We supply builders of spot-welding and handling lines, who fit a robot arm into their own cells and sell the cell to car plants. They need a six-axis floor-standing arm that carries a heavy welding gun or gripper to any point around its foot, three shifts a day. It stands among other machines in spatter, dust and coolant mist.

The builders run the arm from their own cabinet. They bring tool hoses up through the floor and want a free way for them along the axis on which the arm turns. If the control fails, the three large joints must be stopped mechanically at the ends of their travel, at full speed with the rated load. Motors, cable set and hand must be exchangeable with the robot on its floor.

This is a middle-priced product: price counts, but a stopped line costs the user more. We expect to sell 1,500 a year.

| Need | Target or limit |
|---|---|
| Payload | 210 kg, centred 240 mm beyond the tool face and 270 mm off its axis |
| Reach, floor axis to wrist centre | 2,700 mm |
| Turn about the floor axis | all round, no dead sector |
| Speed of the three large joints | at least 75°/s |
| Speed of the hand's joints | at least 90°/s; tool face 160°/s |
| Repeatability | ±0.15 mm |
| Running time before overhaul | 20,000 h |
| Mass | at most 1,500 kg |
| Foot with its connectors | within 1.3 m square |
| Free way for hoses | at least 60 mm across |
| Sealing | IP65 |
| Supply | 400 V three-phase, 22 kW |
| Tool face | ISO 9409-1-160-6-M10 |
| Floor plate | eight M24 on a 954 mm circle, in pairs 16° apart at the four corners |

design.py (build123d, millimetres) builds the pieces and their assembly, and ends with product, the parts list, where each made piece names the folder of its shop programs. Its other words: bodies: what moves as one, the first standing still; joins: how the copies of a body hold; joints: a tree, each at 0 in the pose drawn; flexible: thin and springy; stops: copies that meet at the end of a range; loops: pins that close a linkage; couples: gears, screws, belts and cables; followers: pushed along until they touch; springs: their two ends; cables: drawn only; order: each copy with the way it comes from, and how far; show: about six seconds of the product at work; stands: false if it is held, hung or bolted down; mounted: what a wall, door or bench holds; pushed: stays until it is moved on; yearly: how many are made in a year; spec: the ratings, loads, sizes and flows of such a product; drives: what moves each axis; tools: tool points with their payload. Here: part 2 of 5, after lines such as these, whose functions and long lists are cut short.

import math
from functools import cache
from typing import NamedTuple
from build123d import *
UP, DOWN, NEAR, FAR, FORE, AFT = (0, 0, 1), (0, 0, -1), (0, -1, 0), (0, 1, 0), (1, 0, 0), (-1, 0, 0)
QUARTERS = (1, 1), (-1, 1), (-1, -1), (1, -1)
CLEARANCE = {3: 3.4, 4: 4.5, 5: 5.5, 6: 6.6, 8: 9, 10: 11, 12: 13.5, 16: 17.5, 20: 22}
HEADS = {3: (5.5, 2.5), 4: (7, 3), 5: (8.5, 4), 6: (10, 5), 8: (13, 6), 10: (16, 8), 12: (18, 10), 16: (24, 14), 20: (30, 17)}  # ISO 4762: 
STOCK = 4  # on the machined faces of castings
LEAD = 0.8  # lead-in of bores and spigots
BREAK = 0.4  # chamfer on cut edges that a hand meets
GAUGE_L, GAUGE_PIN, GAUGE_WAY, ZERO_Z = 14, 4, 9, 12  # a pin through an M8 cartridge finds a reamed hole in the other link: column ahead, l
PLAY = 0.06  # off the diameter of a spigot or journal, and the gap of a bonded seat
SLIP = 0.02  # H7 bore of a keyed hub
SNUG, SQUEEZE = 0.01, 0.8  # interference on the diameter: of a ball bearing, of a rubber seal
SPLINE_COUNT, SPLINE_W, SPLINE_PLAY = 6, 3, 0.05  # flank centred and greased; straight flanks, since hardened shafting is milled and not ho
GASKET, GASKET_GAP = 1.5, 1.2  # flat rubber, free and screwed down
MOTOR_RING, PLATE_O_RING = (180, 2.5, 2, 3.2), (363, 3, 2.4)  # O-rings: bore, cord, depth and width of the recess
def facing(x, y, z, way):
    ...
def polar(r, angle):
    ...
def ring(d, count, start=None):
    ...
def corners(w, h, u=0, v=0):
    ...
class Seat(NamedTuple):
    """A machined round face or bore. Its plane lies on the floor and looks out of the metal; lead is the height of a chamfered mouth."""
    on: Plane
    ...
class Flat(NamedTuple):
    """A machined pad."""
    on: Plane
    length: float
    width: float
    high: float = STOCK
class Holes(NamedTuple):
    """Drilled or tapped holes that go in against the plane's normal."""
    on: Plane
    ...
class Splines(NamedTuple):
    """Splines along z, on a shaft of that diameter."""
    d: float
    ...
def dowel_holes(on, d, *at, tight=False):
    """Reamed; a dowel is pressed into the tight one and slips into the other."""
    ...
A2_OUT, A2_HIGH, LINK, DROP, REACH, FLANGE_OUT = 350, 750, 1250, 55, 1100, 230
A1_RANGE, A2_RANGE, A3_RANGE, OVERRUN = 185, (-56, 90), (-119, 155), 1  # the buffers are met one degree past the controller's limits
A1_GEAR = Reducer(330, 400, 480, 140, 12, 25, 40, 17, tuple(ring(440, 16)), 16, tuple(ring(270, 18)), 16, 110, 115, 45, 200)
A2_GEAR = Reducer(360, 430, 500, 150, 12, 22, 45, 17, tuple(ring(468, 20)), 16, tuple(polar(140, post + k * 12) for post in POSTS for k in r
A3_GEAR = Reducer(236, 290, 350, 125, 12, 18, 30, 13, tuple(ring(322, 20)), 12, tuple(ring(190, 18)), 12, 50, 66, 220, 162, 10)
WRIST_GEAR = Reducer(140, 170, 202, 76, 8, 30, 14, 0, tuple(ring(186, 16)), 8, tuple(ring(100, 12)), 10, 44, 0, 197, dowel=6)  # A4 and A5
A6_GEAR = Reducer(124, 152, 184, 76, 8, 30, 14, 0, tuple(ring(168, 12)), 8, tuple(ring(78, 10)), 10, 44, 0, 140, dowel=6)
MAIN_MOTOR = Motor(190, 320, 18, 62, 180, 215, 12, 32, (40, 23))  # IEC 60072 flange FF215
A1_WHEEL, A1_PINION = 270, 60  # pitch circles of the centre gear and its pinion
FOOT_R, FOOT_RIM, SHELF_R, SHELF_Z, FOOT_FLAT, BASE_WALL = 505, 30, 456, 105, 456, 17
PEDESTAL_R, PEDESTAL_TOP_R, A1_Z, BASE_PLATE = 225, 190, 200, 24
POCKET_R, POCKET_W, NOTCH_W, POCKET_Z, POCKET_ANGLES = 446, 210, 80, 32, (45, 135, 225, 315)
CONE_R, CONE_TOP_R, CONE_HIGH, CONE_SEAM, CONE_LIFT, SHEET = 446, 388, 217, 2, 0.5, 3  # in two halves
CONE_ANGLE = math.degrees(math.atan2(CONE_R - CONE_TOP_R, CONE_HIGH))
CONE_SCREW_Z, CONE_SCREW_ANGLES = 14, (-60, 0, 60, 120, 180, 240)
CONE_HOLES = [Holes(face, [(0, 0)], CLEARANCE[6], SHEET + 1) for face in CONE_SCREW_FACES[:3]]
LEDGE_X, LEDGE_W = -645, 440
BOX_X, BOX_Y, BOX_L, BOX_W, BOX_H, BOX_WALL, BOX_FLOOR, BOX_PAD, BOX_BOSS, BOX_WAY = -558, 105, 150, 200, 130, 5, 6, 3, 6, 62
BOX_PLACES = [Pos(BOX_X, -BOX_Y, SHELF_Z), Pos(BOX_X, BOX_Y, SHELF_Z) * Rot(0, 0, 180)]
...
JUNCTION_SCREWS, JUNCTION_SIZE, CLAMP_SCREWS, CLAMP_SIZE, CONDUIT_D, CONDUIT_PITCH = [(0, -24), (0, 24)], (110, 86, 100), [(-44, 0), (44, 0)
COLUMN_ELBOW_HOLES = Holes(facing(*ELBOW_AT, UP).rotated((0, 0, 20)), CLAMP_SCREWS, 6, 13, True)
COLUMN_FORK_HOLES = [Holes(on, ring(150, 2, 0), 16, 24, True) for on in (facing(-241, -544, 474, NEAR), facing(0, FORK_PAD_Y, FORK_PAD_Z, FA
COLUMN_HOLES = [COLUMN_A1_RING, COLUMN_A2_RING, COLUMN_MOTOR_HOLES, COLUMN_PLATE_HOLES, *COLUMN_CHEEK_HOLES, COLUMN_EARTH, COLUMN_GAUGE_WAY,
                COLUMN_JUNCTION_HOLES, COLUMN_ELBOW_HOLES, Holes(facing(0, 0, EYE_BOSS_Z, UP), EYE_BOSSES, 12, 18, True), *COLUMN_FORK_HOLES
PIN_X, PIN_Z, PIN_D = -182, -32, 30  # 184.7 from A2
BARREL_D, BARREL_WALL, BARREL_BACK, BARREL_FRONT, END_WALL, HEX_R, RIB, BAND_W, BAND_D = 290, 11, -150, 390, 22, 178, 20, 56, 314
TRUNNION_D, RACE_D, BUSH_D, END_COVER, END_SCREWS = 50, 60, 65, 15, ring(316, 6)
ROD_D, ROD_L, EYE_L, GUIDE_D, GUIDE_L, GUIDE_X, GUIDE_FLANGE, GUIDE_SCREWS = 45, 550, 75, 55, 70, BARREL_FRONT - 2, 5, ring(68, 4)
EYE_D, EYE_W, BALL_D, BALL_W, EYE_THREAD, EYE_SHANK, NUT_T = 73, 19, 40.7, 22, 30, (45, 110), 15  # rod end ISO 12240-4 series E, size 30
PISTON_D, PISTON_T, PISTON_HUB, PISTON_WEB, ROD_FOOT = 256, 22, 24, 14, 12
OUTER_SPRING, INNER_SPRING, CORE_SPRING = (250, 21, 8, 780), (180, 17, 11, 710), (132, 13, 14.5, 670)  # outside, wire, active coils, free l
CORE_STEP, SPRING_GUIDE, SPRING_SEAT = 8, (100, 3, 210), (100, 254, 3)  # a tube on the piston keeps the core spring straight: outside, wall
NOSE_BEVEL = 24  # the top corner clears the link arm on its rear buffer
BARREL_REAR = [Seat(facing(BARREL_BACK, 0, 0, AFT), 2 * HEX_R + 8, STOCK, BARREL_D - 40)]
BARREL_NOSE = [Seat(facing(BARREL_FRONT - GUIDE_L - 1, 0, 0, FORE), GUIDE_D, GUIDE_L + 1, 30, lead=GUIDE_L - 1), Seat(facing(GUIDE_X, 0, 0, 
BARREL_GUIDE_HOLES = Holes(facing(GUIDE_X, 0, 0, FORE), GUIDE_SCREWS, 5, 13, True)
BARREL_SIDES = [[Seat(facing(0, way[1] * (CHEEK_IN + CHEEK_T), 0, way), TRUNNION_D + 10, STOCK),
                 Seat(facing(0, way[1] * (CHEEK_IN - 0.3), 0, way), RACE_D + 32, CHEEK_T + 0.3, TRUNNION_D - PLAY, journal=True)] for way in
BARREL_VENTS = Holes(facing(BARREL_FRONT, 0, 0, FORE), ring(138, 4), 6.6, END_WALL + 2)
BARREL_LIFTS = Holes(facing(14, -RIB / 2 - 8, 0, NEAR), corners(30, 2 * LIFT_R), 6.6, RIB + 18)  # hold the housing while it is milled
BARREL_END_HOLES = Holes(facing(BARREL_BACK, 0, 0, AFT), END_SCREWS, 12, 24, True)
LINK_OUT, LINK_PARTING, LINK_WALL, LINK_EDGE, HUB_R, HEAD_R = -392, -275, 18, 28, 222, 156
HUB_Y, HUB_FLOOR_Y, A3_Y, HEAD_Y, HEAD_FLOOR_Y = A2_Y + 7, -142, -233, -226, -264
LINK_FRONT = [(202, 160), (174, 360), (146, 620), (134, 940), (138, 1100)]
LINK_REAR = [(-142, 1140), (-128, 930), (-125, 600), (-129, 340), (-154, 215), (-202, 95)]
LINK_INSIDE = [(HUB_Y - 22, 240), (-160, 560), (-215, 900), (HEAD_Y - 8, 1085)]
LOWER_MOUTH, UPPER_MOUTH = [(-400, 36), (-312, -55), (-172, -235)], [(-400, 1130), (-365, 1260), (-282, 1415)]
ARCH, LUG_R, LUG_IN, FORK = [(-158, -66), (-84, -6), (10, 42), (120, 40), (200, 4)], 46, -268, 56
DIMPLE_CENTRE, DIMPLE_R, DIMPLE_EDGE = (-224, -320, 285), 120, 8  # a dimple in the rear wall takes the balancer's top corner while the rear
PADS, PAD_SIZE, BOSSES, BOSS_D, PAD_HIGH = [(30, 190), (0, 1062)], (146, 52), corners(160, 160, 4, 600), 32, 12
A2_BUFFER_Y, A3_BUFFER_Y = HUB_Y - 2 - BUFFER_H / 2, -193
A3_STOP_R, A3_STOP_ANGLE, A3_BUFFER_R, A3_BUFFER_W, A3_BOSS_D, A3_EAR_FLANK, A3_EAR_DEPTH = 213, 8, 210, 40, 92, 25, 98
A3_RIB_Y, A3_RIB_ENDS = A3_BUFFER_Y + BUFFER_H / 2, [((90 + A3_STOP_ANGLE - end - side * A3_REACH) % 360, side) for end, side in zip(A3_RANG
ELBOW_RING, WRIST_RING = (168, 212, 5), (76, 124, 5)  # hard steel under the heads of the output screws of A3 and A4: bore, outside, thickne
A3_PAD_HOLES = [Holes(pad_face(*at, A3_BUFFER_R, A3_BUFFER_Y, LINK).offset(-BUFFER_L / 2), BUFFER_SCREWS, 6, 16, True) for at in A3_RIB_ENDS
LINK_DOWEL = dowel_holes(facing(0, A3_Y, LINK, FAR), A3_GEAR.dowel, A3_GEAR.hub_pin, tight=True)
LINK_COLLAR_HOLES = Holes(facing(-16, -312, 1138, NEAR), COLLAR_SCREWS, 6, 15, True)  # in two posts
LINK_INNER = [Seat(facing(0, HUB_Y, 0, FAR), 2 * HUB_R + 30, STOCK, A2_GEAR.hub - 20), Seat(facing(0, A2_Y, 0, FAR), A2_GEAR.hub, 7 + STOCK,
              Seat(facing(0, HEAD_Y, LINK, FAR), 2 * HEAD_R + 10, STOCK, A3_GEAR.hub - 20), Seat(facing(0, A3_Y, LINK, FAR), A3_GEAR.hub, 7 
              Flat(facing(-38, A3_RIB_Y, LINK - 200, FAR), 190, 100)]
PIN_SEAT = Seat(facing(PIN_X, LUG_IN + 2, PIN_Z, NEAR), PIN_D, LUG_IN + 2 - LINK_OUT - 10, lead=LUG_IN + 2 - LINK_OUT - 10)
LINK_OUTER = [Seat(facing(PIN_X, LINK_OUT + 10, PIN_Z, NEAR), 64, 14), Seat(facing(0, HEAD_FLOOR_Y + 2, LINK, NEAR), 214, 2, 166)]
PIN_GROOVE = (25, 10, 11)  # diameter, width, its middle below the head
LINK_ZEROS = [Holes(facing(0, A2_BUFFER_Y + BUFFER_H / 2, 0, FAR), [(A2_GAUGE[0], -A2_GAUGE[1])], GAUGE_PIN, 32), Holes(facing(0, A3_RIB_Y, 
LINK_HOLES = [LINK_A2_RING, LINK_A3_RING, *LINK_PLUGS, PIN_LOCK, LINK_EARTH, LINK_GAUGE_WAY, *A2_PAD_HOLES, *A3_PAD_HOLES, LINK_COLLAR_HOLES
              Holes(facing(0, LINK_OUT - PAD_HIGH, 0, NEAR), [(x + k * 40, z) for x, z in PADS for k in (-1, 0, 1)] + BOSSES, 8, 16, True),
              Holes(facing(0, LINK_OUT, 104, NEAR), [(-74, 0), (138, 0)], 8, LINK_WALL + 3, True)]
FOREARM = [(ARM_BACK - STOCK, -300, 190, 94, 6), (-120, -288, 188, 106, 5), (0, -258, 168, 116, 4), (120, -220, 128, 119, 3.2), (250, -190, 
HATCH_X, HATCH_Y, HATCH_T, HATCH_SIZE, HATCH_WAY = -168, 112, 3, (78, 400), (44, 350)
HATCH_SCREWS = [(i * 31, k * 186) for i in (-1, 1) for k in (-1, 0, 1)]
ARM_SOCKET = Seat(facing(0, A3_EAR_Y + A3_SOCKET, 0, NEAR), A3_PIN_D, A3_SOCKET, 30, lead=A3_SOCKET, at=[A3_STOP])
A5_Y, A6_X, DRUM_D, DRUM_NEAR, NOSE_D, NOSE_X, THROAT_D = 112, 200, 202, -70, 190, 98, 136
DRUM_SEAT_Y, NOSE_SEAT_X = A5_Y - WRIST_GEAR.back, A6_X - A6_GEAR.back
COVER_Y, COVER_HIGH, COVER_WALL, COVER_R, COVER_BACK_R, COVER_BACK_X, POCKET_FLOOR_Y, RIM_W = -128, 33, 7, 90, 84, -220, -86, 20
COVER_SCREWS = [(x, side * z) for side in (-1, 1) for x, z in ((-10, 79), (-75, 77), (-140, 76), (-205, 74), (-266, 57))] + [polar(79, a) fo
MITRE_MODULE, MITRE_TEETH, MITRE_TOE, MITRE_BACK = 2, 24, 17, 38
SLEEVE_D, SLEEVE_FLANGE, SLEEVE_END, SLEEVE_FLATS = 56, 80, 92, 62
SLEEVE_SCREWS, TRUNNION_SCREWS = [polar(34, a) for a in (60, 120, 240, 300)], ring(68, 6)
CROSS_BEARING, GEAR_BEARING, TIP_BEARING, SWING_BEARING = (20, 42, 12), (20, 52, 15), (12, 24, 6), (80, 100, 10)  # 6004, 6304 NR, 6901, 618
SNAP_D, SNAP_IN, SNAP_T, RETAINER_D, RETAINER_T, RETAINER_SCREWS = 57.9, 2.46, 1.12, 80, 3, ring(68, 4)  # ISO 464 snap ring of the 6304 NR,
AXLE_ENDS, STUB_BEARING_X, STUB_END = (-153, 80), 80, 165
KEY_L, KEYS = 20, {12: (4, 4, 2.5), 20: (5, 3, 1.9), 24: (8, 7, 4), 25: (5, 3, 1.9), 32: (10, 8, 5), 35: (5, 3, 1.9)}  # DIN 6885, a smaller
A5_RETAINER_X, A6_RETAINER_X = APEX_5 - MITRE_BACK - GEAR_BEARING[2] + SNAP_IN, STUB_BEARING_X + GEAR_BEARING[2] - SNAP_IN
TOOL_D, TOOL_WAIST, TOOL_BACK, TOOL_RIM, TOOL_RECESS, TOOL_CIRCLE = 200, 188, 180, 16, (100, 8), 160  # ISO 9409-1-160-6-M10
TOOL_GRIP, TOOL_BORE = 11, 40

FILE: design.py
SWING_NEAR = [Seat(facing(0, DRUM_NEAR, 0, NEAR), 120, STOCK), Seat(facing(0, -MITRE_BACK - 8, 0, NEAR), SLEEVE_D, 24, 30, lead=24)]
SWING_FRONT = [Seat(facing(NOSE_SEAT_X, 0, 0, FORE), NOSE_D + 30, STOCK, 120), Seat(facing(NOSE_SEAT_X - 34, 0, 0, FORE), A6_GEAR.case, 34, A6_GEAR.hub, lead=34),
               Seat(facing(STUB_BEARING_X - 16, 0, 0, FORE), GEAR_BEARING[1] - SNUG, 34, 30),
               Seat(facing(A6_RETAINER_X, 0, 0, FORE), RETAINER_D + 2, 7, 40), Seat(facing(A6_RETAINER_X - SNAP_T, 0, 0, FORE), SNAP_D + 0.6, SNAP_T, 40)]
SWING_A5_RING = Holes(facing(0, DRUM_SEAT_Y, 0, FAR), WRIST_GEAR.case_holes, 8, 19, True)
SWING_A6_RING = Holes(facing(NOSE_SEAT_X, 0, 0, FORE), A6_GEAR.case_holes, 8, 19, True)
SWING_TRUNNION_HOLES = Holes(facing(0, DRUM_NEAR, 0, NEAR), TRUNNION_SCREWS, 5, 11, True)
SWING_PLUG = Holes(Plane(Rot(0, 58, 0) * facing(DRUM_D / 2 + 2, 5, 0, FORE).location), [(0, 0)], 16, 26, True, 1.5)
SWING_DOWELS = [dowel_holes(holes.on, 6, g.case_pin, tight=True) for holes, g in ((SWING_A5_RING, WRIST_GEAR), (SWING_A6_RING, A6_GEAR))]
SWING_RETAINER_HOLES = Holes(facing(A6_RETAINER_X, 0, 0, FORE), RETAINER_SCREWS, 5, 23, True)
SWING_HOLES = [SWING_A5_RING, SWING_A6_RING, SWING_TRUNNION_HOLES, SWING_PLUG, SWING_RETAINER_HOLES]
COVER_GRIP, COVER_PLUG_X = 14, -56
COVER_UNDER = [Flat(facing(-107, 0, 0, DOWN), 420, 200, 3)]
COVER_TOP = [Seat(facing(0, 0, COVER_GRIP, UP), 12, COVER_HIGH - COVER_GRIP, at=COVER_SCREWS), Seat(facing(COVER_PLUG_X, 0, COVER_HIGH - 3, UP), 30, 3)]
COVER_HOLES = Holes(facing(0, 0, COVER_GRIP, UP), COVER_SCREWS, CLEARANCE[6], COVER_GRIP + 1)
COVER_PLUG = Holes(facing(COVER_PLUG_X, 0, COVER_HIGH - 3, UP), [(0, 0)], 16, 18, True, 1.5)
TOOL_FACE = facing(0, 0, FLANGE_OUT - A6_X, UP)
TOOL_SUNK = FLANGE_OUT - A6_X - TOOL_RECESS[1] - TOOL_GRIP
TOOL_SPOTS = [Seat(facing(0, 0, TOOL_GRIP, UP), 18, TOOL_SUNK, lead=TOOL_SUNK, at=A6_GEAR.hub_holes, bevel=(BREAK, BREAK))]
TOOL_RING = Holes(facing(0, 0, TOOL_GRIP, UP), A6_GEAR.hub_holes, CLEARANCE[10], TOOL_GRIP + 1)
TOOL_DOWEL = dowel_holes(facing(0, 0, 0, DOWN), 6, A6_GEAR.hub_pin, tight=True)
TOOL_GAUGE = Holes(facing(TOOL_WAIST / 2, 0, -ZERO_Z, FORE), [(0, 0)], 8, GAUGE_L + 5, True)
TOOL_PIN_HOLE = Holes(TOOL_FACE, [(TOOL_CIRCLE / 2, 0)], 10, 12)
TOOL_HOLES = [TOOL_RING, TOOL_GAUGE, Holes(TOOL_FACE, ring(TOOL_CIRCLE, 6), 10, 18, True)]


# Features that the pieces share

def outline(points, plane=Plane.XY, radius=0):
    """A polygon; a third number rounds that corner, or bevels it if negative."""
    with BuildSketch(plane) as sketch:
        with BuildLine():
            Polyline([p[:2] for p in points], close=True)
        make_face()
        for p in points:
            if r := p[2] if len(p) > 2 else radius:
                (fillet if r > 0 else chamfer)(vertices().sort_by_distance((*p[:2], 0))[0], abs(r))
    return sketch.sketch


def turned(points, on=Plane.XY, mode=Mode.ADD):
    """Revolves a section (radius, height) about the plane's normal."""
    return revolve(outline(points, Plane(on.origin, on.x_dir, -on.y_dir)), Axis(on.origin, on.z_dir), mode=mode)


def prism(points, on, high, radius=0, mode=Mode.ADD):
    return extrude(outline(points, on, radius), high, dir=on.z_dir, mode=mode)


def block(on, length, width, high, radius=0, taper=0, mode=Mode.ADD):
    with BuildSketch(on) as sketch:
        RectangleRounded(length, width, radius) if radius else Rectangle(length, width)
    return extrude(sketch.sketch, high, taper=taper, mode=mode)


def discs(on, d, high, at=((0, 0),), bore=0, mode=Mode.ADD):
    with BuildSketch(on) as sketch:
        with Locations(*at):
            Circle(d / 2)
            if bore:
                Circle(bore / 2, mode=Mode.SUBTRACT)
    return extrude(sketch.sketch, high, mode=mode)


def level(z):
    return Plane.XY.offset(z)


def sleeve_section(bore, d, low, high, lead=0.5):
    return [(bore / 2, low), (d / 2 - lead, low), (d / 2, low + lead), (d / 2, high - lead), (d / 2 - lead, high), (bore / 2, high)]


def cutter(feature):
    """What one seat, pad or hole takes away."""
    with BuildPart() as tool:
        if isinstance(feature, Flat):
            block(Plane.XY, feature.length, feature.width, feature.high + 1, 25)
        elif isinstance(feature, Seat):
            r, top = feature.d / 2, feature.high + 1
            across, deep = feature.bevel
            wide = r + across * (1 + 0.5 / deep)
            mouth = [(r, feature.lead - deep), (wide, feature.lead + 0.5), (wide, top)] if feature.lead else [(r, top)]
            turned([(feature.inner / 2, 0), (r, 0), *mouth, (feature.inner / 2, top)])
        else:
            r, core, end = feature.d / 2, feature.drill / 2, -feature.drilled
            thread = [(core, -feature.depth), (r, -feature.depth)] if feature.tapped else []
            turned([(0, end - core / math.tan(math.radians(59))), (core, end), *thread, (r, 1), (0, 1)])
    return tool.part


def machined(*features):
    tools = [(feature, cutter(feature)) for feature in features]
    add([feature.on.location * Pos(u, v) * tool for feature, tool in tools for u, v in getattr(feature, "at", [(0, 0)])], mode=Mode.SUBTRACT)


def keyed_bore(d, low, high, play=SLIP):
    width, tall, deep = KEYS[d]
    discs(level(low), d + play, high - low, mode=Mode.SUBTRACT)
    prism(corners(width, d / 2 + tall - deep + 0.2, 0, (d / 2 + tall - deep + 0.2) / 2), level(low), high - low, mode=Mode.SUBTRACT)


def key_face(d, z):
    return Plane((0, d / 2 - KEYS[d][2], z), x_dir=UP, z_dir=FAR)


def key_shape(on, d, length=KEY_L, mode=Mode.ADD):
    with BuildSketch(on) as sketch:
        SlotOverall(length, KEYS[d][0])
    extrude(sketch.sketch, KEYS[d][1], mode=mode)


def splined(s):
    with BuildSketch(*[Plane(Rot(0, 0, 360 * k / SPLINE_COUNT) * Plane((0, s.d / 2 - s.depth, (s.low + s.high) / 2), x_dir=UP, z_dir=FAR).location) for k in range(SPLINE_COUNT)]) as grooves:
        SlotCenterToCenter(s.high - s.low, SPLINE_W)
    extrude(grooves.sketch, s.depth + 1, mode=Mode.SUBTRACT)


def hub_profile(s):
    with BuildSketch(level(s.low)) as profile:
        Circle(s.d / 2 + 0.05)
        with PolarLocations(s.d / 2, SPLINE_COUNT, 90):
            Rectangle(2 * s.depth, SPLINE_W - SPLINE_PLAY, mode=Mode.SUBTRACT)
    return profile.sketch


def broached(s):
    extrude(hub_profile(s), s.high - s.low, dir=UP, mode=Mode.SUBTRACT)


def splined_socket(d, floor, mouth):
    s, out = Splines(d, *sorted((floor, mouth))), math.copysign(1, mouth - floor)
    turned([(0, floor), (s.bore / 2, floor), (s.bore / 2, mouth - out), (s.bore / 2 + 1, mouth), (0, mouth)], mode=Mode.SUBTRACT)
    broached(s)


def hex_socket(z, across, depth):
    prism(ring(across / math.cos(math.pi / 6), 6), level(z - depth), depth, mode=Mode.SUBTRACT)


def full_section(x, y0, y1, z0, z1, n):
    """An outline across x, in four quarters; n = 2 is an ellipse, 5 nearly a rectangle."""
    y, z, half, high = (y0 + y1) / 2, (z0 + z1) / 2, (y1 - y0) / 2, (z1 - z0) / 2
    k = min((8 * 2 ** (-1 / n) - 4) / 3, 1.04)
    return [Plane.XZ * Edge.make_bezier(*[(x, y + i * half * u, z + j * high * v) for u, v in ((1, 0), (1, k), (k, 1), (0, 1))[::i * j]]) for i, j in QUARTERS]


def even(rows, count):
    """Rows at even steps, on curves that pass through the given ones and never overshoot them."""
    steps = [math.hypot(b[0] - a[0], max(abs(v - u) for u, v in zip(a[1:5], b[1:5]))) for a, b in zip(rows, rows[1:])]
    rates = [[(v - u) / h for u, v in zip(a, b)] for a, b, h in zip(rows, rows[1:], steps)]
    slopes = [rates[0], *([2 * p * q / (p + q) if p * q > 0 else 0 for p, q in zip(a, b)] for a, b in zip(rates, rates[1:])), rates[-1]]
    out = []
    for i in range(count):
        s, k = i * sum(steps) / (count - 1), 0
        while k < len(steps) - 1 and s > steps[k]:
            s, k = s - steps[k], k + 1
        t, h = s / steps[k], steps[k]
        out.append([(1 + 2 * t) * (1 - t) ** 2 * a + t * (1 - t) ** 2 * h * p + t * t * (3 - 2 * t) * b + t * t * (t - 1) * h * q for a, b, p, q in zip(rows[k], rows[k + 1], slopes[k], slopes[k + 1])])
    return out


def flowing(rows, wall=0, sections=16, ruled=False):
    """A smooth body along x through rows (x, bottom, top, far side, near side, fullness); with wall, the room inside it."""
    def slope(k, i):
        a, b = rows[max(k - 1, 0)], rows[min(k + 1, len(rows) - 1)]
        return min(abs(b[i] - a[i]) / (b[0] - a[0]), 1.2)
    rows = [(r[0], *(r[i] + wall * math.hypot(1, slope(k, i)) * (1 if i % 2 else -1) for i in range(1, 5)), r[5]) for k, r in enumerate(rows)]
    outlines = [full_section(*r) for r in even(rows, sections)]
    if not ruled:
        return Solid.make_loft([Wire(quarters) for quarters in outlines])
    sides = [face for quarter in zip(*outlines) for face in Shell.make_loft([Wire([edge]) for edge in quarter], ruled=True).faces()]
    return Solid(Shell([*sides, Face(Wire(outlines[0])), Face(Wire(outlines[-1]))]))


# Base

def foot_slab(half):
    prism([(-half - 2, -20), (half + 2, -20), (half - 8, 300), (-half + 8, 300)], facing(-700, 0, 0, FORE), 1400, mode=Mode.INTERSECT)


def radial(angle, r, z, way=UP):
    return Plane(Rot(0, 0, angle) * facing(r, 0, z, way).location)


def sector(z, inner, outer, angle):
    """A part of a ring at the rear of the base, so many degrees to each side."""
    with BuildSketch(level(z)) as sketch:
        with BuildLine():
            near, far = [ThreePointArc(*[polar(r, 180 + k * angle) for k in (-1, 0, 1)]) for r in (inner, outer)]
            Line(near @ 0, far @ 0)
            Line(near @ 1, far @ 1)
        make_face()
    return sketch.sketch


def drafted_sector(narrow, wide, radii, angle, mode=Mode.ADD):
    draft = abs(wide - narrow) * math.tan(math.radians(1.5))
    loft([sector(narrow, *radii, angle), sector(wide, radii[0] - draft, radii[1] + draft, angle + math.degrees(draft / radii[0]))], ruled=True, mode=mode)


def trough():
    """The way of the stop block; its ends lie flat on the block's."""
    with BuildPart() as way_of_block:
        drafted_sector(TROUGH_Z, STOP_Z + 10, TROUGH_RADII, POST_ANGLE)
        for side in (-1, 1):
            block(Plane(Rot(0, 0, 180 + side * STOP_TRAVEL) * Pos(STOP_R, side * (STOP_BLOCK[1] / 2 + 50), TROUGH_Z - 1)), 200, 100, 100, taper=1.5, mode=Mode.SUBTRACT)
    return way_of_block.part


@cache
def base_room():
    under, roof = SHELF_Z - BASE_WALL, A1_Z - BASE_PLATE - STOCK
    with BuildPart() as room:
        turned([(0, -10), (FOOT_R - 19, -10), (FOOT_R - 21, FOOT_RIM - 4, 20), (SHELF_R - 11, under, 10), (PEDESTAL_R - 16, under, 20), (PEDESTAL_TOP_R - 10, roof, 8), (0, roof)])
        foot_slab(FOOT_FLAT - 20)
        block(facing(LEDGE_X + 140, 0, -10, UP), 250, LEDGE_W - 30, under + 10, 20, 2)
        for angle, width in [(a, POCKET_W) for a in POCKET_ANGLES] + [(0, NOTCH_W)]:
            block(radial(angle, POCKET_R + 40, under + 5, DOWN), 124, width + 44, 110, 20, 2, Mode.SUBTRACT)
        for k in range(8):
            prism([(-9, roof + 2), (9, roof + 2), (6, 30, 4), (-6, 30, 4)], radial(22.5 + 45 * k, PEDESTAL_TOP_R - 5, 0, FORE), 320, mode=Mode.SUBTRACT)
        drafted_sector(TROUGH_Z - BASE_WALL, under - 5, (POST_RADII[0] + POST_WALL - 2, POST_RADII[1] - POST_WALL + 2), POST_ANGLE - 3)
        turned([(0, roof - SEAL_LEDGE), (TUBE_SEAL[1] / 2 + 8, roof - SEAL_LEDGE), (TUBE_SEAL[1] / 2 + 14, roof + 1), (0, roof + 1)], mode=Mode.SUBTRACT)
        for box in BOX_PLACES:
            block(Plane(box * Pos(0, BOX_WAY, -BASE_WALL - 2)), CABLE_WINDOW[0] + 4, CABLE_WINDOW[1] + 4, BASE_WALL + 4, 6, 3)
        block(POST_FACE.offset(-40), CABLE_WINDOW[0] + 3, CABLE_WINDOW[1] + 3, 42, 6, 2)
        turned([(0, roof - 10), (TUBE_SEAL[1] / 2 - SEAL_LEDGE, roof - 10), (TUBE_SEAL[1] / 2 - SEAL_LEDGE - 2, A1_Z + 20), (0, A1_Z + 20)])
    return room.part


@cache
def base_skin():
    with BuildPart() as base:
        turned([(0, -STOCK), (FOOT_R + 1, -STOCK), (FOOT_R - 1, FOOT_RIM, 12), (SHELF_R, SHELF_Z, 6), (PEDESTAL_R, SHELF_Z, 10), (PEDESTAL_TOP_R, A1_Z + 8, 6),
                (A1_GEAR.hub / 2 - STOCK, A1_Z + 8), (A1_GEAR.hub / 2 - STOCK - 4, A1_Z + STOCK), (0, A1_Z + STOCK)])
        foot_slab(FOOT_FLAT)
        for angle, width in [(a, POCKET_W) for a in POCKET_ANGLES] + [(0, NOTCH_W)]:
            block(radial(angle, POCKET_R + 60, POCKET_Z), 116, width, 90, 12, -1.5, Mode.SUBTRACT)
        block(facing(LEDGE_X + 140, 0, -STOCK, UP), 280, LEDGE_W, SHELF_Z + STOCK, 30, 2)  # ledge for the boxes
        drafted_sector(STOP_Z + STOCK, SHELF_Z - 5, POST_RADII, POST_ANGLE)  # post of the trailing stop
        block(Plane(Rot(0, 0, 180 - POST_ANGLE) * Pos(sum(POST_RADII) / 2, 0, SHELF_Z - 1)), FRAME[0] + 8, 16 + 70 * math.tan(math.radians(2)), 66, 3, 2)  # pad for the trunks' frame
        add(trough(), mode=Mode.SUBTRACT)
        drafted_sector(CAM_Z - CAM_GAP, STOP_Z + 10, (CAM_R - CAM_W / 2 - CAM_GAP, CAM_R + CAM_W / 2 + CAM_GAP), POST_ANGLE + 3, Mode.SUBTRACT)
        for angle in CONE_SCREW_ANGLES:  # lugs for the cover's screws
            inside = CONE_R - SHEET / math.cos(math.radians(CONE_ANGLE)) - 0.2
            block(radial(angle, inside - 13, SHELF_Z), 26, 30, 26, 9, CONE_ANGLE)
    return base.part


def make_base():
    with BuildPart() as base:
        add(base_skin())
        add(base_room(), mode=Mode.SUBTRACT)
        machined(*BASE_UNDER, *BASE_TOP, BASE_SPOTS, BASE_DRAINS, *BASE_HOLES, BASE_ZERO)
    return base.part


def make_conical_cover():  # the front half pulls off, and the rear half then slides round to the front
    across = SHEET / math.cos(math.radians(CONE_ANGLE))
    with BuildPart() as cover:
        turned([(CONE_R, 0), (CONE_TOP_R, CONE_HIGH), (CONE_TOP_R - across, CONE_HIGH), (CONE_R - across, 0)], Plane.XY.rotated((0, 0, 180)))
        split(bisect_by=Plane.YZ.offset(CONE_SEAM / 2))
        split(bisect_by=level(CONE_LIFT))
        machined(*CONE_HOLES)
    return cover.part


def make_stop_keeper():
    with BuildPart() as keeper:
        extrude(sector(0, *KEEPER_RADII, KEEPER_ANGLE), KEEPER_T, dir=UP)
        fillet(edges().filter_by(Axis.Z), 4)
        discs(Plane.XY, CLEARANCE[6], KEEPER_T, KEEPER_SCREWS, mode=Mode.SUBTRACT)
    return keeper.part


@cache
def box_skin():
    with BuildPart() as skin:
        block(facing(0, 0, BOX_H + 2, DOWN), BOX_L, BOX_W, BOX_H + 2, 10, 1.5)
        fillet(faces().sort_by(Axis.Z)[0].edges(), 4)
    return skin.part


@cache
def box_casting():
    with BuildPart() as room:
        block(facing(0, 0, BOX_H + 3, DOWN), BOX_L - 2 * BOX_WALL, BOX_W - 2 * BOX_WALL, BOX_H + 3 - BOX_FLOOR, 10, 1.5)
        fillet(faces().sort_by(Axis.Z)[0].edges(), 3)
        for x, y in corners(BOX_L, BOX_W):
            block(facing(x, y, 0, UP), 38, 38, BOX_H + 4, 9, 1.5, Mode.SUBTRACT)
    with BuildPart() as box:
        add(box_skin())
        add(room.part, mode=Mode.SUBTRACT)
        for x, y in BOARD_HOLES:
            turned([(0, BOX_FLOOR - 1), (5, BOX_FLOOR - 1), (3.5, BOARD_Z), (0, BOARD_Z)], facing(x, y + BOARD_Y, 0, UP))
        turned([(0, -BOX_BOSS - 1), (5.7, -BOX_BOSS - 1), (5, 0), (0, 0)], BOX_EARTH.on)
        block(facing(0, BOX_WAY, BOX_FLOOR - 1, UP), FRAME[0] + 1, FRAME[1] + 1, BOX_PAD + 1, 4, 3)
        block(facing(0, BOX_WAY, -1, UP), *CABLE_WINDOW, BOX_FLOOR + BOX_PAD + 2, 5, -3, Mode.SUBTRACT)
    return box.part


def make_junction_box():
    with BuildPart() as box:
        add(box_casting())
        machined(*BOX_FACES, BOX_LID_HOLES, BOX_FOOT_HOLES, BOX_FRAME_HOLES, BOX_BOARD_HOLES, BOX_EARTH)
    return box.part


def make_box_lid():
    with BuildPart() as lid:
        with BuildSketch():
            RectangleRounded(BOX_L, BOX_W, 10)
            with Locations((0, BOX_WAY)):
                RectangleRounded(*SOCKET_CUT, 2, mode=Mode.SUBTRACT)
            with Locations(*LID_SCREWS):
                Circle(CLEARANCE[5] / 2, mode=Mode.SUBTRACT)
            with Locations(*SOCKET_SCREWS):
                Circle(2, mode=Mode.SUBTRACT)
        extrude(amount=LID)
    return lid.part


def gasket(edge, window, holes, d):
    with BuildPart() as sheet:
        prism(edge, Plane.XY, GASKET)
        prism(window, Plane.XY, GASKET, mode=Mode.SUBTRACT)
        discs(Plane.XY, d, GASKET, holes, mode=Mode.SUBTRACT)
    return sheet.part


def rounded(points, radius):
    return [(x, y, radius) for x, y in points]


LID_GASKET = (rounded(corners(BOX_L, BOX_W), 10), [(i * (BOX_L / 2 - u), j * (BOX_W / 2 - v), 4) for i, j in QUARTERS for u, v in ((7, 24), (24, 7))[::i * j]], LID_SCREWS, CLEARANCE[5])
HATCH_GASKET = (rounded(corners(*HATCH_SIZE), 8), rounded(corners(*HATCH_WAY), 12), HATCH_SCREWS, CLEARANCE[5])


def make_lid_gasket():
    return gasket(*LID_GASKET)


def make_hatch_gasket():
    return gasket(*HATCH_GASKET)


def make_resolver_board():
    with BuildPart() as board:
        with BuildSketch():
            Rectangle(BOARD_L, BOARD_W)
            with Locations(*BOARD_HOLES):
                Circle(1.6, mode=Mode.SUBTRACT)
        extrude(amount=BOARD_T)
    return board.part


# Column

SHOULDER = facing(A2_OUT, 0, A2_HIGH, FAR)

@cache
def column_bracket():
    with BuildPart() as bracket:
        loft([outline(points, level(z), 14) for z, points in BRACKET], ruled=True)
        loft([outline(points, level(z), 12) for z, points in SWEEP])
        rear, front, y, z = LEDGE_STEP
        prism([(y - 80, z - 50), (y + 4, z - 50), (y, z, 6), (y - 80, z)], facing(rear, 0, 0, FORE), front - rear, mode=Mode.SUBTRACT)
        prism(BRACKET_RIB, Plane(Rot(0, 0, RIB_ANGLE) * facing(0, RIB, 0, NEAR).location), 2 * RIB)
    return bracket.part


@cache
def column_skin():
    with BuildPart() as tower:
        add(flowing(TOWER, sections=24))
        discs(level(DECK_Z - 8), 1400, 700, mode=Mode.INTERSECT)
    with BuildPart() as skin:
        turned([(0, LIP_Z), (LIP_R, LIP_Z), (LIP_R - 2, LIP_Z + 14, -2), (RIM_R + 5, LIP_Z + 36, 12), (RIM_R, RIM_Z, -3), (RIM_R - 18, RIM_Z, -3), (RIM_R - 22, DECK_Z, -6), (0, DECK_Z)])
        add(column_bracket())
        loft([outline([(-wide, 560), (-wide, 452, 10), (70 - wide, floor, 20), (CHEEK_IN + 1, floor, 14), (CHEEK_IN + 1, 560)], facing(x, ANCHOR_Y, 0, FORE)) for x, floor, wide in CRADLE], ruled=True, mode=Mode.SUBTRACT)
        add(tower.part)
        turned([(0, A2_SEAT_Y - STOCK), (A2_RING_R, A2_SEAT_Y - STOCK), (A2_RING_R + 2, 45, 60), (A2_RING_R - 34, PLATE_Y + 8), (0, PLATE_Y + 8)], SHOULDER)
        for angle, r, size in ((A2_STOP_ANGLE, A2_STOP_R - 12, (A2_BOSS_D + 24, A2_BOSS_D, A2_SOCKET + 18, A2_BOSS_D / 2 - 2)), (A2_GAUGE_ANGLE, A2_GAUGE_R - 30, (100, 46, 48, 22))):  # ears for stop pin and gauge
            block(Plane(facing(A2_OUT, A2_SEAT_Y - STOCK, A2_HIGH, FAR).location * Rot(0, 0, -angle) * Pos(r, 0)), *size)
        turned([(0, A2_GAUGE_Y - A2_SEAT_Y), (16, A2_GAUGE_Y - A2_SEAT_Y), (12, 0), (0, 0)], Plane(COLUMN_GAUGES[1].places()[0]))
        for place in COLUMN_FORK_HOLES[0].places(-8):
            block(Plane(place * Pos(0, -8)), 76, 58, 8, 20, 20)
        for x, y in EYE_BOSSES:
            turned([(0, -46), (36, -46), (32, 0, 3), (0, 0)], facing(x, y, EYE_BOSS_Z, UP))
        for x, _ in COLUMN_FORK_HOLES[1].at:
            block(facing(x, FORK_PAD_Y, FORK_PAD_Z, NEAR), 44, 64, FORK_PAD_Y - RIM_R + 20, 10)
        block(facing(A1_MOTOR_X, 0, DECK_Z - 2, UP), 194, 194, A1_MOTOR_Z + STOCK - DECK_Z + 2, 24, 3)
        block(radial(RIM_PAD_ANGLE, RIM_R - 3, LIP_Z + 18), *RIM_PAD, 5, 2)
        block(COLUMN_ELBOW_HOLES.on.offset(-52), CLAMP_SIZE[0] + 8, 36, 52, 8, 2)
    return skin.part


@cache
def column_underside():
    roof = DECK_Z - DECK
    with BuildPart() as hollow:
        turned([(0, LIP_Z - 5), (RIM_R - 4, LIP_Z - 5), (RIM_R - 16, roof, -5), (0, roof)])  # close over the cover, so that no finger gets in
        block(COLUMN_FRAME_HOLES.on.offset(-DECK - 1), *CABLE_WINDOW, DECK + 2, 6, -2)
        for x, _ in CHEEK_SCREWS:
            turned([(0, -STOCK), (17, -STOCK), (20, 30), (0, 30)], facing(ANCHOR_X + x, CHEEK_YS[1], CHEEK_Z - CHEEK_GRIPS[1], UP), Mode.SUBTRACT)
    return hollow.part


@cache
def column_hub():  # with the cam of the trailing stop
    with BuildPart() as hub:
        turned([(0, A1_SEAT_Z - STOCK), (A1_GEAR.flange / 2 - 2, A1_SEAT_Z - STOCK), (A1_GEAR.flange / 2 + 1, DECK_Z - DECK + 2), (0, DECK_Z - DECK + 2)])
        slant = math.radians(STOP_TRAVEL - (A1_RANGE + OVERRUN - 180))  # its flanks lie flat on the block's ends
        cam = [(r, side * (r * math.tan(slant) - STOP_BLOCK[1] / 2 / math.cos(slant) - 1)) for side in (-1, 1) for r in (CAM_R + side * CAM_W / 2, CAM_R - side * CAM_W / 2)]
        extrude(outline(cam, level(CAM_Z), 4), CAM_ROOT_Z - CAM_Z + 1, dir=UP, taper=-1)
        block(facing(CAM_R, 0, CAM_ROOT_Z, UP), CAM_W + 4, CAM_ROOT, DECK_Z - DECK - CAM_ROOT_Z + 2, 8, -1.5)
        block(facing(CAM_R - 55, 0, CAM_ROOT_Z + 4, UP), 90, 24, DECK_Z - DECK - CAM_ROOT_Z - 2, 6, -1.5)
        block(facing(A1_GAUGE[0] + 22, 0, A1_GAUGE_Z, UP), 68, 22, DECK_Z - DECK - A1_GAUGE_Z + 2, 8, -1.5)
        block(DRIVER_FACE.shift_origin(DRIVER_FACE.from_local_coords((0, 329, 0))).offset(-18), DRIVER_W + 4, 102, 18)
    return hub.part


@cache
def column_gear_room():
    r, roof = A1_GEAR.case / 2, DECK_Z - DECK
    with BuildPart() as room:
        turned([(0, A1_SEAT_Z - 20), (r - STOCK, A1_SEAT_Z - 20), (r - STOCK, A1_SEAT_Z + 18), (r + 3, A1_SEAT_Z + 25), (r + 3, A1_SEAT_Z + 44), (r + 18, A1_SEAT_Z + 60), (r + 18, roof, -6), (0, roof)])
        discs(level(roof - 5), TUBE_D - 2 * STOCK, 60)
        discs(level(roof - 5), A1_PINION + 10, 60, [(A1_MOTOR_X, 0)])
    return room.part


@cache
def column_tower_room():
    r = A2_GEAR.case / 2
    with BuildPart() as room:
        add(flowing([(-285, 220, 580, -238, -144, 3), *TOWER[1:-2], (548, 608, 894, -148, 10, 2.7)], TOWER_WALL, ruled=True))
        discs(level(DECK_Z + 1), 1400, 700, mode=Mode.INTERSECT)
        with BuildSketch(facing(WINDOW[0], PLATE_Y, WINDOW[1], FAR)):
            SlotOverall(*WINDOW[2:])
        extrude(amount=280)
        discs(facing(TOWER_WAY[0], -30, TOWER_WAY[1], FAR), 80, 170)
        turned([(0, -60), (A2_RING_R - 6, -60), (A2_RING_R - 6, 45), (A2_RING_R - 36, PLATE_Y + 8), (0, PLATE_Y + 8)], SHOULDER, Mode.SUBTRACT)
        socket = facing(A2_OUT + A2_STOP[0], A2_SEAT_Y - STOCK, A2_HIGH + A2_STOP[1], FAR)
        discs(socket, A2_BOSS_D - 6, A2_SOCKET + 16, mode=Mode.SUBTRACT)
        discs(socket.offset(-16), A2_PIN_D - 2 * STOCK, A2_SOCKET + 44)
        turned([(0, A2_SEAT_Y - 20), (r - STOCK, A2_SEAT_Y - 20), (r - STOCK, A2_SEAT_Y + 18), (r + 3, A2_SEAT_Y + 25), (r + 3, A2_SEAT_Y + 44), (r + 16, A2_SEAT_Y + 58), (r + 12, A2_WALL_Y, -9),
                (A2_OPENING / 2 - STOCK, A2_WALL_Y), (A2_OPENING / 2 - STOCK, PLATE_Y + 20), (0, PLATE_Y + 20)], SHOULDER)
    return room.part


def make_column():
    with BuildPart() as column:
        add(column_skin())
        add(column_underside(), mode=Mode.SUBTRACT)
        add(column_hub())
        add([column_gear_room(), column_tower_room()], mode=Mode.SUBTRACT)
        machined(*COLUMN_UNDER, *COLUMN_TOP, *COLUMN_NEAR, COLUMN_SOCKET, COLUMN_DATUM, *COLUMN_FAR, COLUMN_DRAINS, *COLUMN_HOLES, *COLUMN_DOWELS, COLUMN_PLATE_DOWEL)
    return column.part


def make_motor_plate():  # both faces are milled
    with BuildPart() as plate:
        discs(Plane.XY, PLATE_PILOT, PLATE_T)
        machined(PLATE_BORE, PLATE_RECESS, PLATE_REBATE, PLATE_RING, PLATE_MOTOR_HOLES, PLATE_DOWEL)
    return plate.part


PLATE_BORE = Seat(level(-0.5), MAIN_MOTOR.spigot, PLATE_T + 0.5, lead=PLATE_T + 0.5)
PLATE_RING = Holes(level(PLATE_T), PLATE_SCREWS, CLEARANCE[8], PLATE_T + 1)
PLATE_DOWEL = dowel_holes(facing(0, 0, 0, DOWN), 6, *COLUMN_PLATE_DOWEL.at)
PLATE_MOTOR_HOLES = Holes(level(PLATE_T), MAIN_MOTOR.holes, 12, 15, True)  # blind: there is oil behind the plate
PLATE_RECESS = Seat(level(PLATE_T - MOTOR_RING[2]), MOTOR_RING[0] + 2 * MOTOR_RING[3], MOTOR_RING[2], 160)
PLATE_REBATE = Seat(facing(0, 0, PLATE_O_RING[2], DOWN), PLATE_D + 10, PLATE_O_RING[2], PLATE_O_RING[0] - 0.4, journal=True)


class Turning(NamedTuple):
    """A turned piece as (radius, height) from its lower end to its upper, outside and inside; grooves are (diameter, from, width), reliefs in the bore (diameter, from, to)."""
    outside: list
    inside: list = []
    grooves: list = []
    reliefs: list = []


def lathe_shape(t):
    turned([*t.outside, *(t.inside[::-1] or [(0, t.outside[-1][1]), (0, t.outside[0][1])])])
    for d, low, width in t.grooves:
        discs(level(low), d + 10, width, bore=d, mode=Mode.SUBTRACT)
    for d, low, high in t.reliefs:
        discs(level(low), d, high - low, mode=Mode.SUBTRACT)


def stepped(*steps, lead=0.5, broken=None):
    """A contour from (diameter, from, to) steps, chamfered at both ends; a negative lead opens a bore's mouths. The step of the broken diameter has both edges chamfered."""
    back = math.copysign(BREAK, lead)
    points = [p for d, low, high in steps for p in (((d / 2 - back, low), (d / 2, low + BREAK), (d / 2, high - BREAK), (d / 2 - back, high)) if d == broken else ((d / 2, low), (d / 2, high)))]
    (r0, z0), (r1, z1) = points[0], points[-1]
    return [(r0 - lead, z0), (r0, z0 + abs(lead)), *points[1:-1], (r1, z1 - abs(lead)), (r1 - lead, z1)]


TUBE_L = TUBE_SEAT_Z - (A1_Z - BASE_PLATE)
CABLE_TUBE = Turning(stepped((TUBE_D, -TUBE_L, TUBE_TRACK - TUBE_L), (TUBE_D + 2, TUBE_TRACK - TUBE_L, -6), (TUBE_D + 10, -6, 0), (TUBE_D - 0.15, 0, DECK + 2), lead=1), stepped((TUBE_BORE, -TUBE_L, DECK + 2), lead=-2))


def make_cable_tube():  # it keeps the oil in the hollow reducer, and is free for a tool's supply
    with BuildPart() as tube:
        lathe_shape(CABLE_TUBE)
    return tube.part


GAUGE = Turning(stepped((8, -GAUGE_L, 0), (14, 0, 5), lead=0.8), [(GAUGE_PIN / 2, -GAUGE_L), (GAUGE_PIN / 2, 5)], [(6, -2.5, 2.5)])
STOP_PIN, ELBOW_PIN = [Turning(stepped((d - PLAY, 0, length), lead=1)) for d, length in ((A2_PIN_D, A2_PIN_L), (A3_PIN_D, A3_PIN_L))]
STOP_PULLER, ELBOW_PULLER = [Holes(level(length), [(0, 0)], 12, 20, True) for length in (A2_PIN_L, A3_PIN_L)]
DRIVER_CLIP_HOLES = Holes(level(DRIVER_T), [(u + math.copysign(TRUNKS[kind] / 2 + CLIP_EAR, u), CLIP_HEIGHT) for kind, u in FRAME_WAYS.items()], 5, DRIVER_T + 2, True)


def make_stop_pin():
    with BuildPart() as pin:
        lathe_shape(STOP_PIN)
        machined(STOP_PULLER)
    return pin.part


def make_elbow_stop_pin():
    with BuildPart() as pin:
        lathe_shape(ELBOW_PIN)
        machined(ELBOW_PULLER)
    return pin.part


def driver_blank():
    with BuildPart() as plate:
        block(facing(0, sum(DRIVER_ZS) / 2, 0, UP), DRIVER_W, DRIVER_ZS[1] - DRIVER_ZS[0], DRIVER_T, 8)
        discs(Plane.XY, CLEARANCE[8], DRIVER_T, DRIVER_SCREWS, mode=Mode.SUBTRACT)
    return plate.part


def make_loop_driver():
    with BuildPart() as plate:
        add(driver_blank())
        machined(DRIVER_CLIP_HOLES)
    return plate.part


def make_gauge_cartridge():
    with BuildPart() as gauge:
        lathe_shape(GAUGE)
    return gauge.part


# Balancer

ALONG_X = facing(0, 0, 0, FORE)
CHEEK_OUTLINE = [(CHEEK_BACK, CHEEK_Z - ANCHOR_Z), (CHEEK_FRONT, CHEEK_Z - ANCHOR_Z), (CHEEK_FRONT, CHEEK_Z - ANCHOR_Z + 6), (26, CHEEK_TOP, 20), (-38, CHEEK_TOP, 20), (-54, -40, 100), (CHEEK_BACK, CHEEK_Z - ANCHOR_Z + 6)]
CHEEK_BORE = Seat(level(-CHEEK_T / 2 - 1), BUSH_D, CHEEK_T + 1, lead=CHEEK_T + 1)
CHEEK_HOLES = Holes(facing(0, CHEEK_Z - ANCHOR_Z, 0, NEAR), CHEEK_SCREWS, 16, 28, True)
CHEEK_DOWELS = dowel_holes(CHEEK_HOLES.on, 10, *CHEEK_PINS)


def make_balancer_cheek():
    with BuildPart() as cheek:
        prism(CHEEK_OUTLINE, level(-CHEEK_T / 2), CHEEK_T)
        machined(CHEEK_BORE, CHEEK_HOLES, CHEEK_DOWELS)
    return cheek.part


@cache
def barrel_skin():
    back = BARREL_BACK - STOCK
    with BuildPart() as skin:
        with BuildSketch(ALONG_X.offset(back + 1)):
            Circle(BARREL_D / 2)
            with PolarLocations(HEX_R - 30, 6, 30):
                SlotOverall(48, RIB)
            fillet(vertices().filter_by(lambda v: math.hypot(v.X, v.Y) < BARREL_D / 2 + 0.1 and abs(v.Y) > 1), 6)
        extrude(amount=BARREL_FRONT - back - 2)
        prism(ring(2 * HEX_R, 6), ALONG_X.offset(back), END_WALL + STOCK, 14)
        prism(ring(2 * HEX_R, 6), ALONG_X.offset(BARREL_FRONT - END_WALL), END_WALL, 14)
        fillet(faces().sort_by(Axis.X)[-1].edges(), 5)
        block(Plane(Pos(BARREL_FRONT, 0, HEX_R - NOSE_BEVEL) * Rot(0, 45, 0)), 4 * NOSE_BEVEL, HEX_R, NOSE_BEVEL, mode=Mode.SUBTRACT)
        with BuildSketch(ALONG_X.offset(-BAND_W / 2 + 14)):
            Circle(BAND_D / 2)
            with PolarLocations(HEX_R - 26, 6, 30):
                SlotOverall(52, RIB + 16)
        extrude(amount=BAND_W)
        for way in (NEAR, FAR):
            turned([(0, 120), (RACE_D / 2 + 16, 120), (RACE_D / 2 + 12, CHEEK_IN + 2), (TRUNNION_D / 2 + STOCK, CHEEK_IN + 2), (TRUNNION_D / 2 + STOCK - 1, CHEEK_IN + CHEEK_T + STOCK), (0, CHEEK_IN + CHEEK_T + STOCK)], facing(0, 0, 0, way))
    return skin.part


@cache
def barrel_room():
    r, wall, boss = BARREL_D / 2 - BARREL_WALL, BARREL_FRONT - END_WALL, BARREL_FRONT - GUIDE_L
    with BuildPart() as room:
        turned([(0, BARREL_BACK - 20), (r, BARREL_BACK - 20), (r, wall, 6), (SPRING_SEAT[0] / 2 - 0.6, wall), (SPRING_SEAT[0] / 2 - 0.8, wall - 6), (GUIDE_D / 2 + 16, wall - 12), (GUIDE_D / 2 + 14, boss, 3),
                (GUIDE_D / 2 - STOCK, boss), (GUIDE_D / 2 - STOCK, BARREL_FRONT + 20), (0, BARREL_FRONT + 20)], ALONG_X)
    return room.part


def make_balancer_housing():
    with BuildPart() as housing:
        add(barrel_skin())
        add(barrel_room(), mode=Mode.SUBTRACT)
        machined(*BARREL_REAR, *BARREL_NOSE, *BARREL_SIDES[0], *BARREL_SIDES[1], BARREL_VENTS, BARREL_LIFTS, BARREL_END_HOLES, BARREL_GUIDE_HOLES)
    return housing.part


def make_balancer_cover():
    with BuildPart() as cover:
        prism(ring(2 * HEX_R, 6), Plane.XY, END_COVER, 14)
        discs(Plane.XY, CLEARANCE[12], END_COVER, END_SCREWS, mode=Mode.SUBTRACT)
    return cover.part


ROD_HOLES = [Holes(facing(0, 0, ROD_FOOT, DOWN), [(0, 0)], 20, 42, True), Holes(facing(0, 0, ROD_FOOT + ROD_L, UP), [(0, 0)], EYE_THREAD, 42, True, 2)]
PISTON = Turning(stepped((PISTON_D, -PISTON_T, 0), (INNER_SPRING[0] - 2 * INNER_SPRING[1] - 4, 0, CORE_STEP), (SPRING_GUIDE[0] - 2 * SPRING_GUIDE[1] - 0.2, CORE_STEP, PISTON_HUB), lead=2),
                 stepped((HEADS[20][0] + 2, -PISTON_T, ROD_FOOT - PISTON_WEB), (CLEARANCE[20], ROD_FOOT - PISTON_WEB, ROD_FOOT), (ROD_D + PLAY, ROD_FOOT, PISTON_HUB), lead=-LEAD))
GUIDE = Turning(stepped((GUIDE_D - 0.1, -GUIDE_L, 0), (GUIDE_D + 24, 0, GUIDE_FLANGE), lead=LEAD), stepped((ROD_D + 0.08, -GUIDE_L, 0), (ROD_D + 1, 0.5, GUIDE_FLANGE), lead=-LEAD))
GUIDE_HOLES = Holes(level(GUIDE_FLANGE), GUIDE_SCREWS, CLEARANCE[5], GUIDE_FLANGE + 1)
PIN_L = LUG_IN - LINK_OUT - 10
ROD_PIN = Turning(stepped((PIN_D - 0.04, -PIN_L, 0), (54, 0, 6), lead=1.5), [], [(PIN_GROOVE[0], -PIN_GROOVE[2] - k * PIN_GROOVE[1] / 2, PIN_GROOVE[1] / 2) for k in (0, 1)])
EYE_SPACER_L = (FORK - BALL_W) / 2 - 1
EYE_SPACER = Turning(stepped((36, 0, EYE_SPACER_L), lead=0.8), stepped((PIN_D + 0.2, 0, EYE_SPACER_L), lead=-0.3))
PIN_PULLER = Holes(level(6), [(0, 0)], 12, 20, True)


def make_balancer_rod():
    with BuildPart() as rod:
        discs(level(ROD_FOOT), ROD_D, ROD_L)
        machined(*ROD_HOLES)
    return rod.part


def make_piston():
    with BuildPart() as piston:
        lathe_shape(PISTON)
    return piston.part


def make_spring_guide():
    d, wall, length = SPRING_GUIDE
    with BuildPart() as guide:
        discs(Plane.XY, d, length, bore=d - 2 * wall)
    return guide.part


def make_spring_seat():
    return make_plain_ring(*SPRING_SEAT)


def make_rod_guide():
    with BuildPart() as guide:
        lathe_shape(GUIDE)
        machined(GUIDE_HOLES)
    return guide.part


def make_rod_pin():
    with BuildPart() as pin:
        lathe_shape(ROD_PIN)
        machined(PIN_PULLER)
    return pin.part


def make_eye_spacer():
    with BuildPart() as spacer:
        lathe_shape(EYE_SPACER)
    return spacer.part


def coil(outer, wire, step=0):
    with BuildPart() as spring:
        discs(Plane.XY, outer, SPRING_FITTED - step, bore=outer - 2 * wire)
    return spring.part


def make_outer_spring():
    return coil(*OUTER_SPRING[:2])


def make_inner_spring():
    return coil(*INNER_SPRING[:2])


def make_core_spring():
    return coil(*CORE_SPRING[:2], CORE_STEP)


# Link arm

def link_outline(y, inset):
    hub, head = HUB_R - inset, HEAD_R - inset
    with BuildSketch(facing(0, y, 0, NEAR)) as sketch:
        with BuildLine():
            ThreePointArc((-hub, 0), (0, -hub), (hub, 0))
            Spline((hub, 0), *[(x - inset, z) for x, z in LINK_FRONT], (head, LINK), tangents=[(0, 1), (0, 1)])
            ThreePointArc((head, LINK), (0, LINK + head), (-head, LINK))
            Spline((-head, LINK), *[(x + inset, z) for x, z in LINK_REAR], (-hub, 0), tangents=[(0, -1), (0, -1)])
        make_face()
    return sketch.sketch


def side_cut(curve, rest, level_ends=False):
    """All that lies beyond a curve (y, z), across the whole link arm."""
    with BuildPart() as cut:
        with BuildSketch(Plane.YZ):
            with BuildLine():
                Spline(*curve, tangents=[(0, 1), (0, 1)] if level_ends else None)
                Polyline(curve[-1], *rest, curve[0])
            make_face()
        extrude(amount=400, both=True)
    return cut.part


def beyond_inside(curve):
    return side_cut(curve, [(curve[-1][0], 1500), (0, 1500), (0, -300), (curve[0][0], -300)], True)


def gusset(angle, side, root, tip, y, width):
    """Backs a buffer pad of A2."""
    heel = math.sqrt((root - 4) ** 2 - GUSSET_ROOT ** 2)
    on = Plane(facing(0, y + width / 2, 0, NEAR).location * Rot(0, 0, angle))
    prism([(root - 4, 0), (tip, 0, 2), (tip, -side * GUSSET_TIP, 12), (heel, -side * GUSSET_ROOT)], on, width)


def elbow_rib():
    (rear, _), (front, _) = A3_RIB_ENDS
    arc = sector(0, A3_BUFFER_R - A3_BUFFER_W / 2, A3_BUFFER_R + A3_BUFFER_W / 2 + 3, (front - rear) / 2)
    with BuildPart() as rib:
        extrude(facing(0, A3_RIB_Y + STOCK, LINK, NEAR).location * Rot(0, 0, (front + rear) / 2 - 180) * arc, BUFFER_H + 20, dir=NEAR)
        for holes in A3_PAD_HOLES:
            split(bisect_by=holes.on, keep=Keep.BOTTOM)
    return rib.part


@cache
def link_blank():
    with BuildPart() as blank:
        loft([link_outline(LINK_OUT, 3), link_outline(LINK_PARTING, 0), link_outline(HUB_Y, 4)], ruled=True)
        fillet(faces().sort_by(Axis.Y)[0].edges(), LINK_EDGE)
        add(beyond_inside(LINK_INSIDE), mode=Mode.SUBTRACT)
        inside = [f for f in faces() if f.normal_at().Y > 0.8]
        fillet([e for f in inside for e in f.edges() if e.geom_type != GeomType.LINE], LINK_EDGE - 8)
        turned([(0, -60), (HUB_R + 6, -60), (HUB_R + 6, STOCK), (A2_GEAR.hub / 2 - STOCK, STOCK), (A2_GEAR.hub / 2 - STOCK - 2, -3), (116, -3), (108, -16), (0, -16)], facing(0, HUB_Y, 0, FAR))
        turned([(0, -36), (HEAD_R - 6, -36), (HEAD_R - 8, STOCK), (A3_GEAR.hub / 2 - STOCK, STOCK), (A3_GEAR.hub / 2 - STOCK - 2, -3), (0, -3)], facing(0, HEAD_Y, LINK, FAR))
        turned([(0, -14), (70, -14), (78, 0), (0, 0)], facing(0, HEAD_Y, LINK, FAR), Mode.SUBTRACT)
        for at in A2_GUSSETS:
            gusset(*at, HUB_R - 4, A2_BUFFER_R + BUFFER_W / 2 + 1, A2_BUFFER_Y, BUFFER_H)
        add(elbow_rib())
        for x, z in PADS:
            block(facing(x, LINK_OUT + 2, z, NEAR), *PAD_SIZE, PAD_HIGH + 2, 12, 15)
        fillet([e for face in faces().group_by(Axis.Y)[0] for e in face.edges()], 4)
        for x, z in BOSSES:
            turned([(0, -6), (BOSS_D / 2 + 2, -6), (BOSS_D / 2 - 3, PAD_HIGH, 4), (0, PAD_HIGH)], facing(x, LINK_OUT, z, NEAR))
    return blank.part


@cache
def link_lug():
    with BuildPart() as lug:
        with BuildSketch(facing(0, LUG_IN, 0, NEAR)):
            with BuildLine():
                rear, front = [(PIN_X + u, PIN_Z + v) for u, v in (polar(LUG_R, 165), polar(LUG_R, -40))]
                ThreePointArc(rear, (PIN_X, PIN_Z - LUG_R), front)
                Polyline(front, (-100, -6), (-150, 95), (-190, 95), rear)
            make_face()
        extrude(amount=LUG_IN - LINK_OUT)
        fillet([e for e in faces().sort_by(Axis.Y)[0].edges() if e.center().Z < 0 or e.center().X < -200], 6)
    return lug.part

@cache
def link_room():
    """The hollow, its two mouths and the fork for the rod's eye."""
    inside = [(HUB_FLOOR_Y, LINK_INSIDE[0][1]), *[(y - LINK_WALL, z) for y, z in LINK_INSIDE[1:-1]], (HEAD_FLOOR_Y, LINK_INSIDE[-1][1])]
    with BuildPart() as room:
        loft([link_outline(LINK_OUT + LINK_WALL, LINK_WALL + 2), link_outline(HUB_Y, LINK_WALL + 4)], ruled=True)
        fillet(faces().sort_by(Axis.Y)[0].edges(), 12)
        add(beyond_inside(inside), mode=Mode.SUBTRACT)
        floor = [f for f in faces() if f.normal_at().Y > 0.8]
        fillet([e for f in floor for e in f.edges() if e.geom_type != GeomType.LINE], 16)
        turned([(0, -1), (56, -1), (50, 6), (0, 6)], facing(0, HEAD_FLOOR_Y, LINK, NEAR), Mode.SUBTRACT)
        with Locations(DIMPLE_CENTRE):
            Sphere(DIMPLE_R + LINK_WALL, rotation=(0, 0, 180), mode=Mode.SUBTRACT)
        fillet(faces().filter_by(GeomType.SPHERE).edges(), DIMPLE_EDGE)
        turned([(0, 20), (HEAD_R - LINK_WALL - 8, 20), (HEAD_R - LINK_WALL + 1, 50), (HEAD_R - LINK_WALL + 2, 145), (0, 145)], facing(0, HEAD_FLOOR_Y, LINK, NEAR))
        with BuildSketch(facing(0, ANCHOR_Y + FORK / 2 + 8, 0, NEAR)):
            with BuildLine():
                Spline(*ARCH)
                Polyline(ARCH[-1], (150, -120), (-60, -232), (-232, -140), (-232, -60), ARCH[0])
            make_face()
        extrude(amount=112)
        add(link_lug(), mode=Mode.SUBTRACT)
        for place in LINK_COLLAR_HOLES.places():
            turned([(0, -54), (9, -54), (7, 0), (0, 0)], Plane(place), Mode.SUBTRACT)
        prism([(-240, -100), (-70, -100), (-70, 10), (-130, 76), (-148, 65), (-240, 130)], facing(0, ANCHOR_Y + FORK / 2, 0, NEAR), FORK)
    return room.part


@cache
def link_skin():
    with BuildPart() as skin:
        add(link_blank())
        add(side_cut(LOWER_MOUTH, [(-450, LOWER_MOUTH[-1][1]), (-450, LOWER_MOUTH[0][1])]), mode=Mode.SUBTRACT)
        add(side_cut(UPPER_MOUTH, [(-450, UPPER_MOUTH[-1][1]), (-450, UPPER_MOUTH[0][1])]), mode=Mode.SUBTRACT)
        with Locations(DIMPLE_CENTRE):
            Sphere(DIMPLE_R, rotation=(0, 0, 180), mode=Mode.SUBTRACT)
        fillet(faces().filter_by(GeomType.SPHERE).edges(), DIMPLE_EDGE)
        add(link_lug())
        prism([(PIN_X + 16, PIN_Z - 30), (30, PIN_Z - 30), (30, 60), (PIN_X + 32, 60)], facing(0, LINK_OUT + LINK_WALL, 0, NEAR), LINK_WALL)  # the outer wall runs on into the lug, in one arch
    return skin.part


def make_link_arm():
    with BuildPart() as link:
        add(link_skin())
        add(link_room(), mode=Mode.SUBTRACT)
        machined(*LINK_INNER, *LINK_OUTER, PIN_SEAT, *LINK_HOLES, *LINK_ZEROS, LINK_DOWEL)
    return link.part


def pressure_ring(size, g):
    bore, d, thick = size
    with BuildPart() as plate:
        discs(Plane.XY, d, thick, bore=bore)
        discs(Plane.XY, CLEARANCE[g.hub_screw], thick, g.hub_holes, mode=Mode.SUBTRACT)
    return plate.part


def make_elbow_pressure_ring():
    return pressure_ring(ELBOW_RING, A3_GEAR)


def make_wrist_pressure_ring():
    return pressure_ring(WRIST_RING, WRIST_GEAR)


# Forearm

ARM_ROWS = [(x, low, high, -half, half, n) for x, low, high, half, n in FOREARM]
ARM_AXIS, ELBOW = facing(0, 0, -DROP, FORE), facing(0, 0, 0, NEAR)


def stop_ear(inset=0, mode=Mode.ADD):
    """The boss of the stop pin; its flanks spread into the reducer's pot."""
    r, flank, root = A3_BOSS_D / 2 - inset, math.radians(A3_EAR_FLANK), A3_GEAR.case / 2 - 20
    apex = A3_STOP_R + r / math.sin(flank)
    half = (apex - root) * math.tan(flank)
    prism([(root, -half), (apex, 0, r), (root, half)], Plane(ARM_SOCKET.on.location * Rot(0, 0, A3_STOP_ANGLE) * Pos(0, 0, A3_SOCKET - A3_EAR_DEPTH + inset)), A3_EAR_DEPTH - inset, mode=mode)
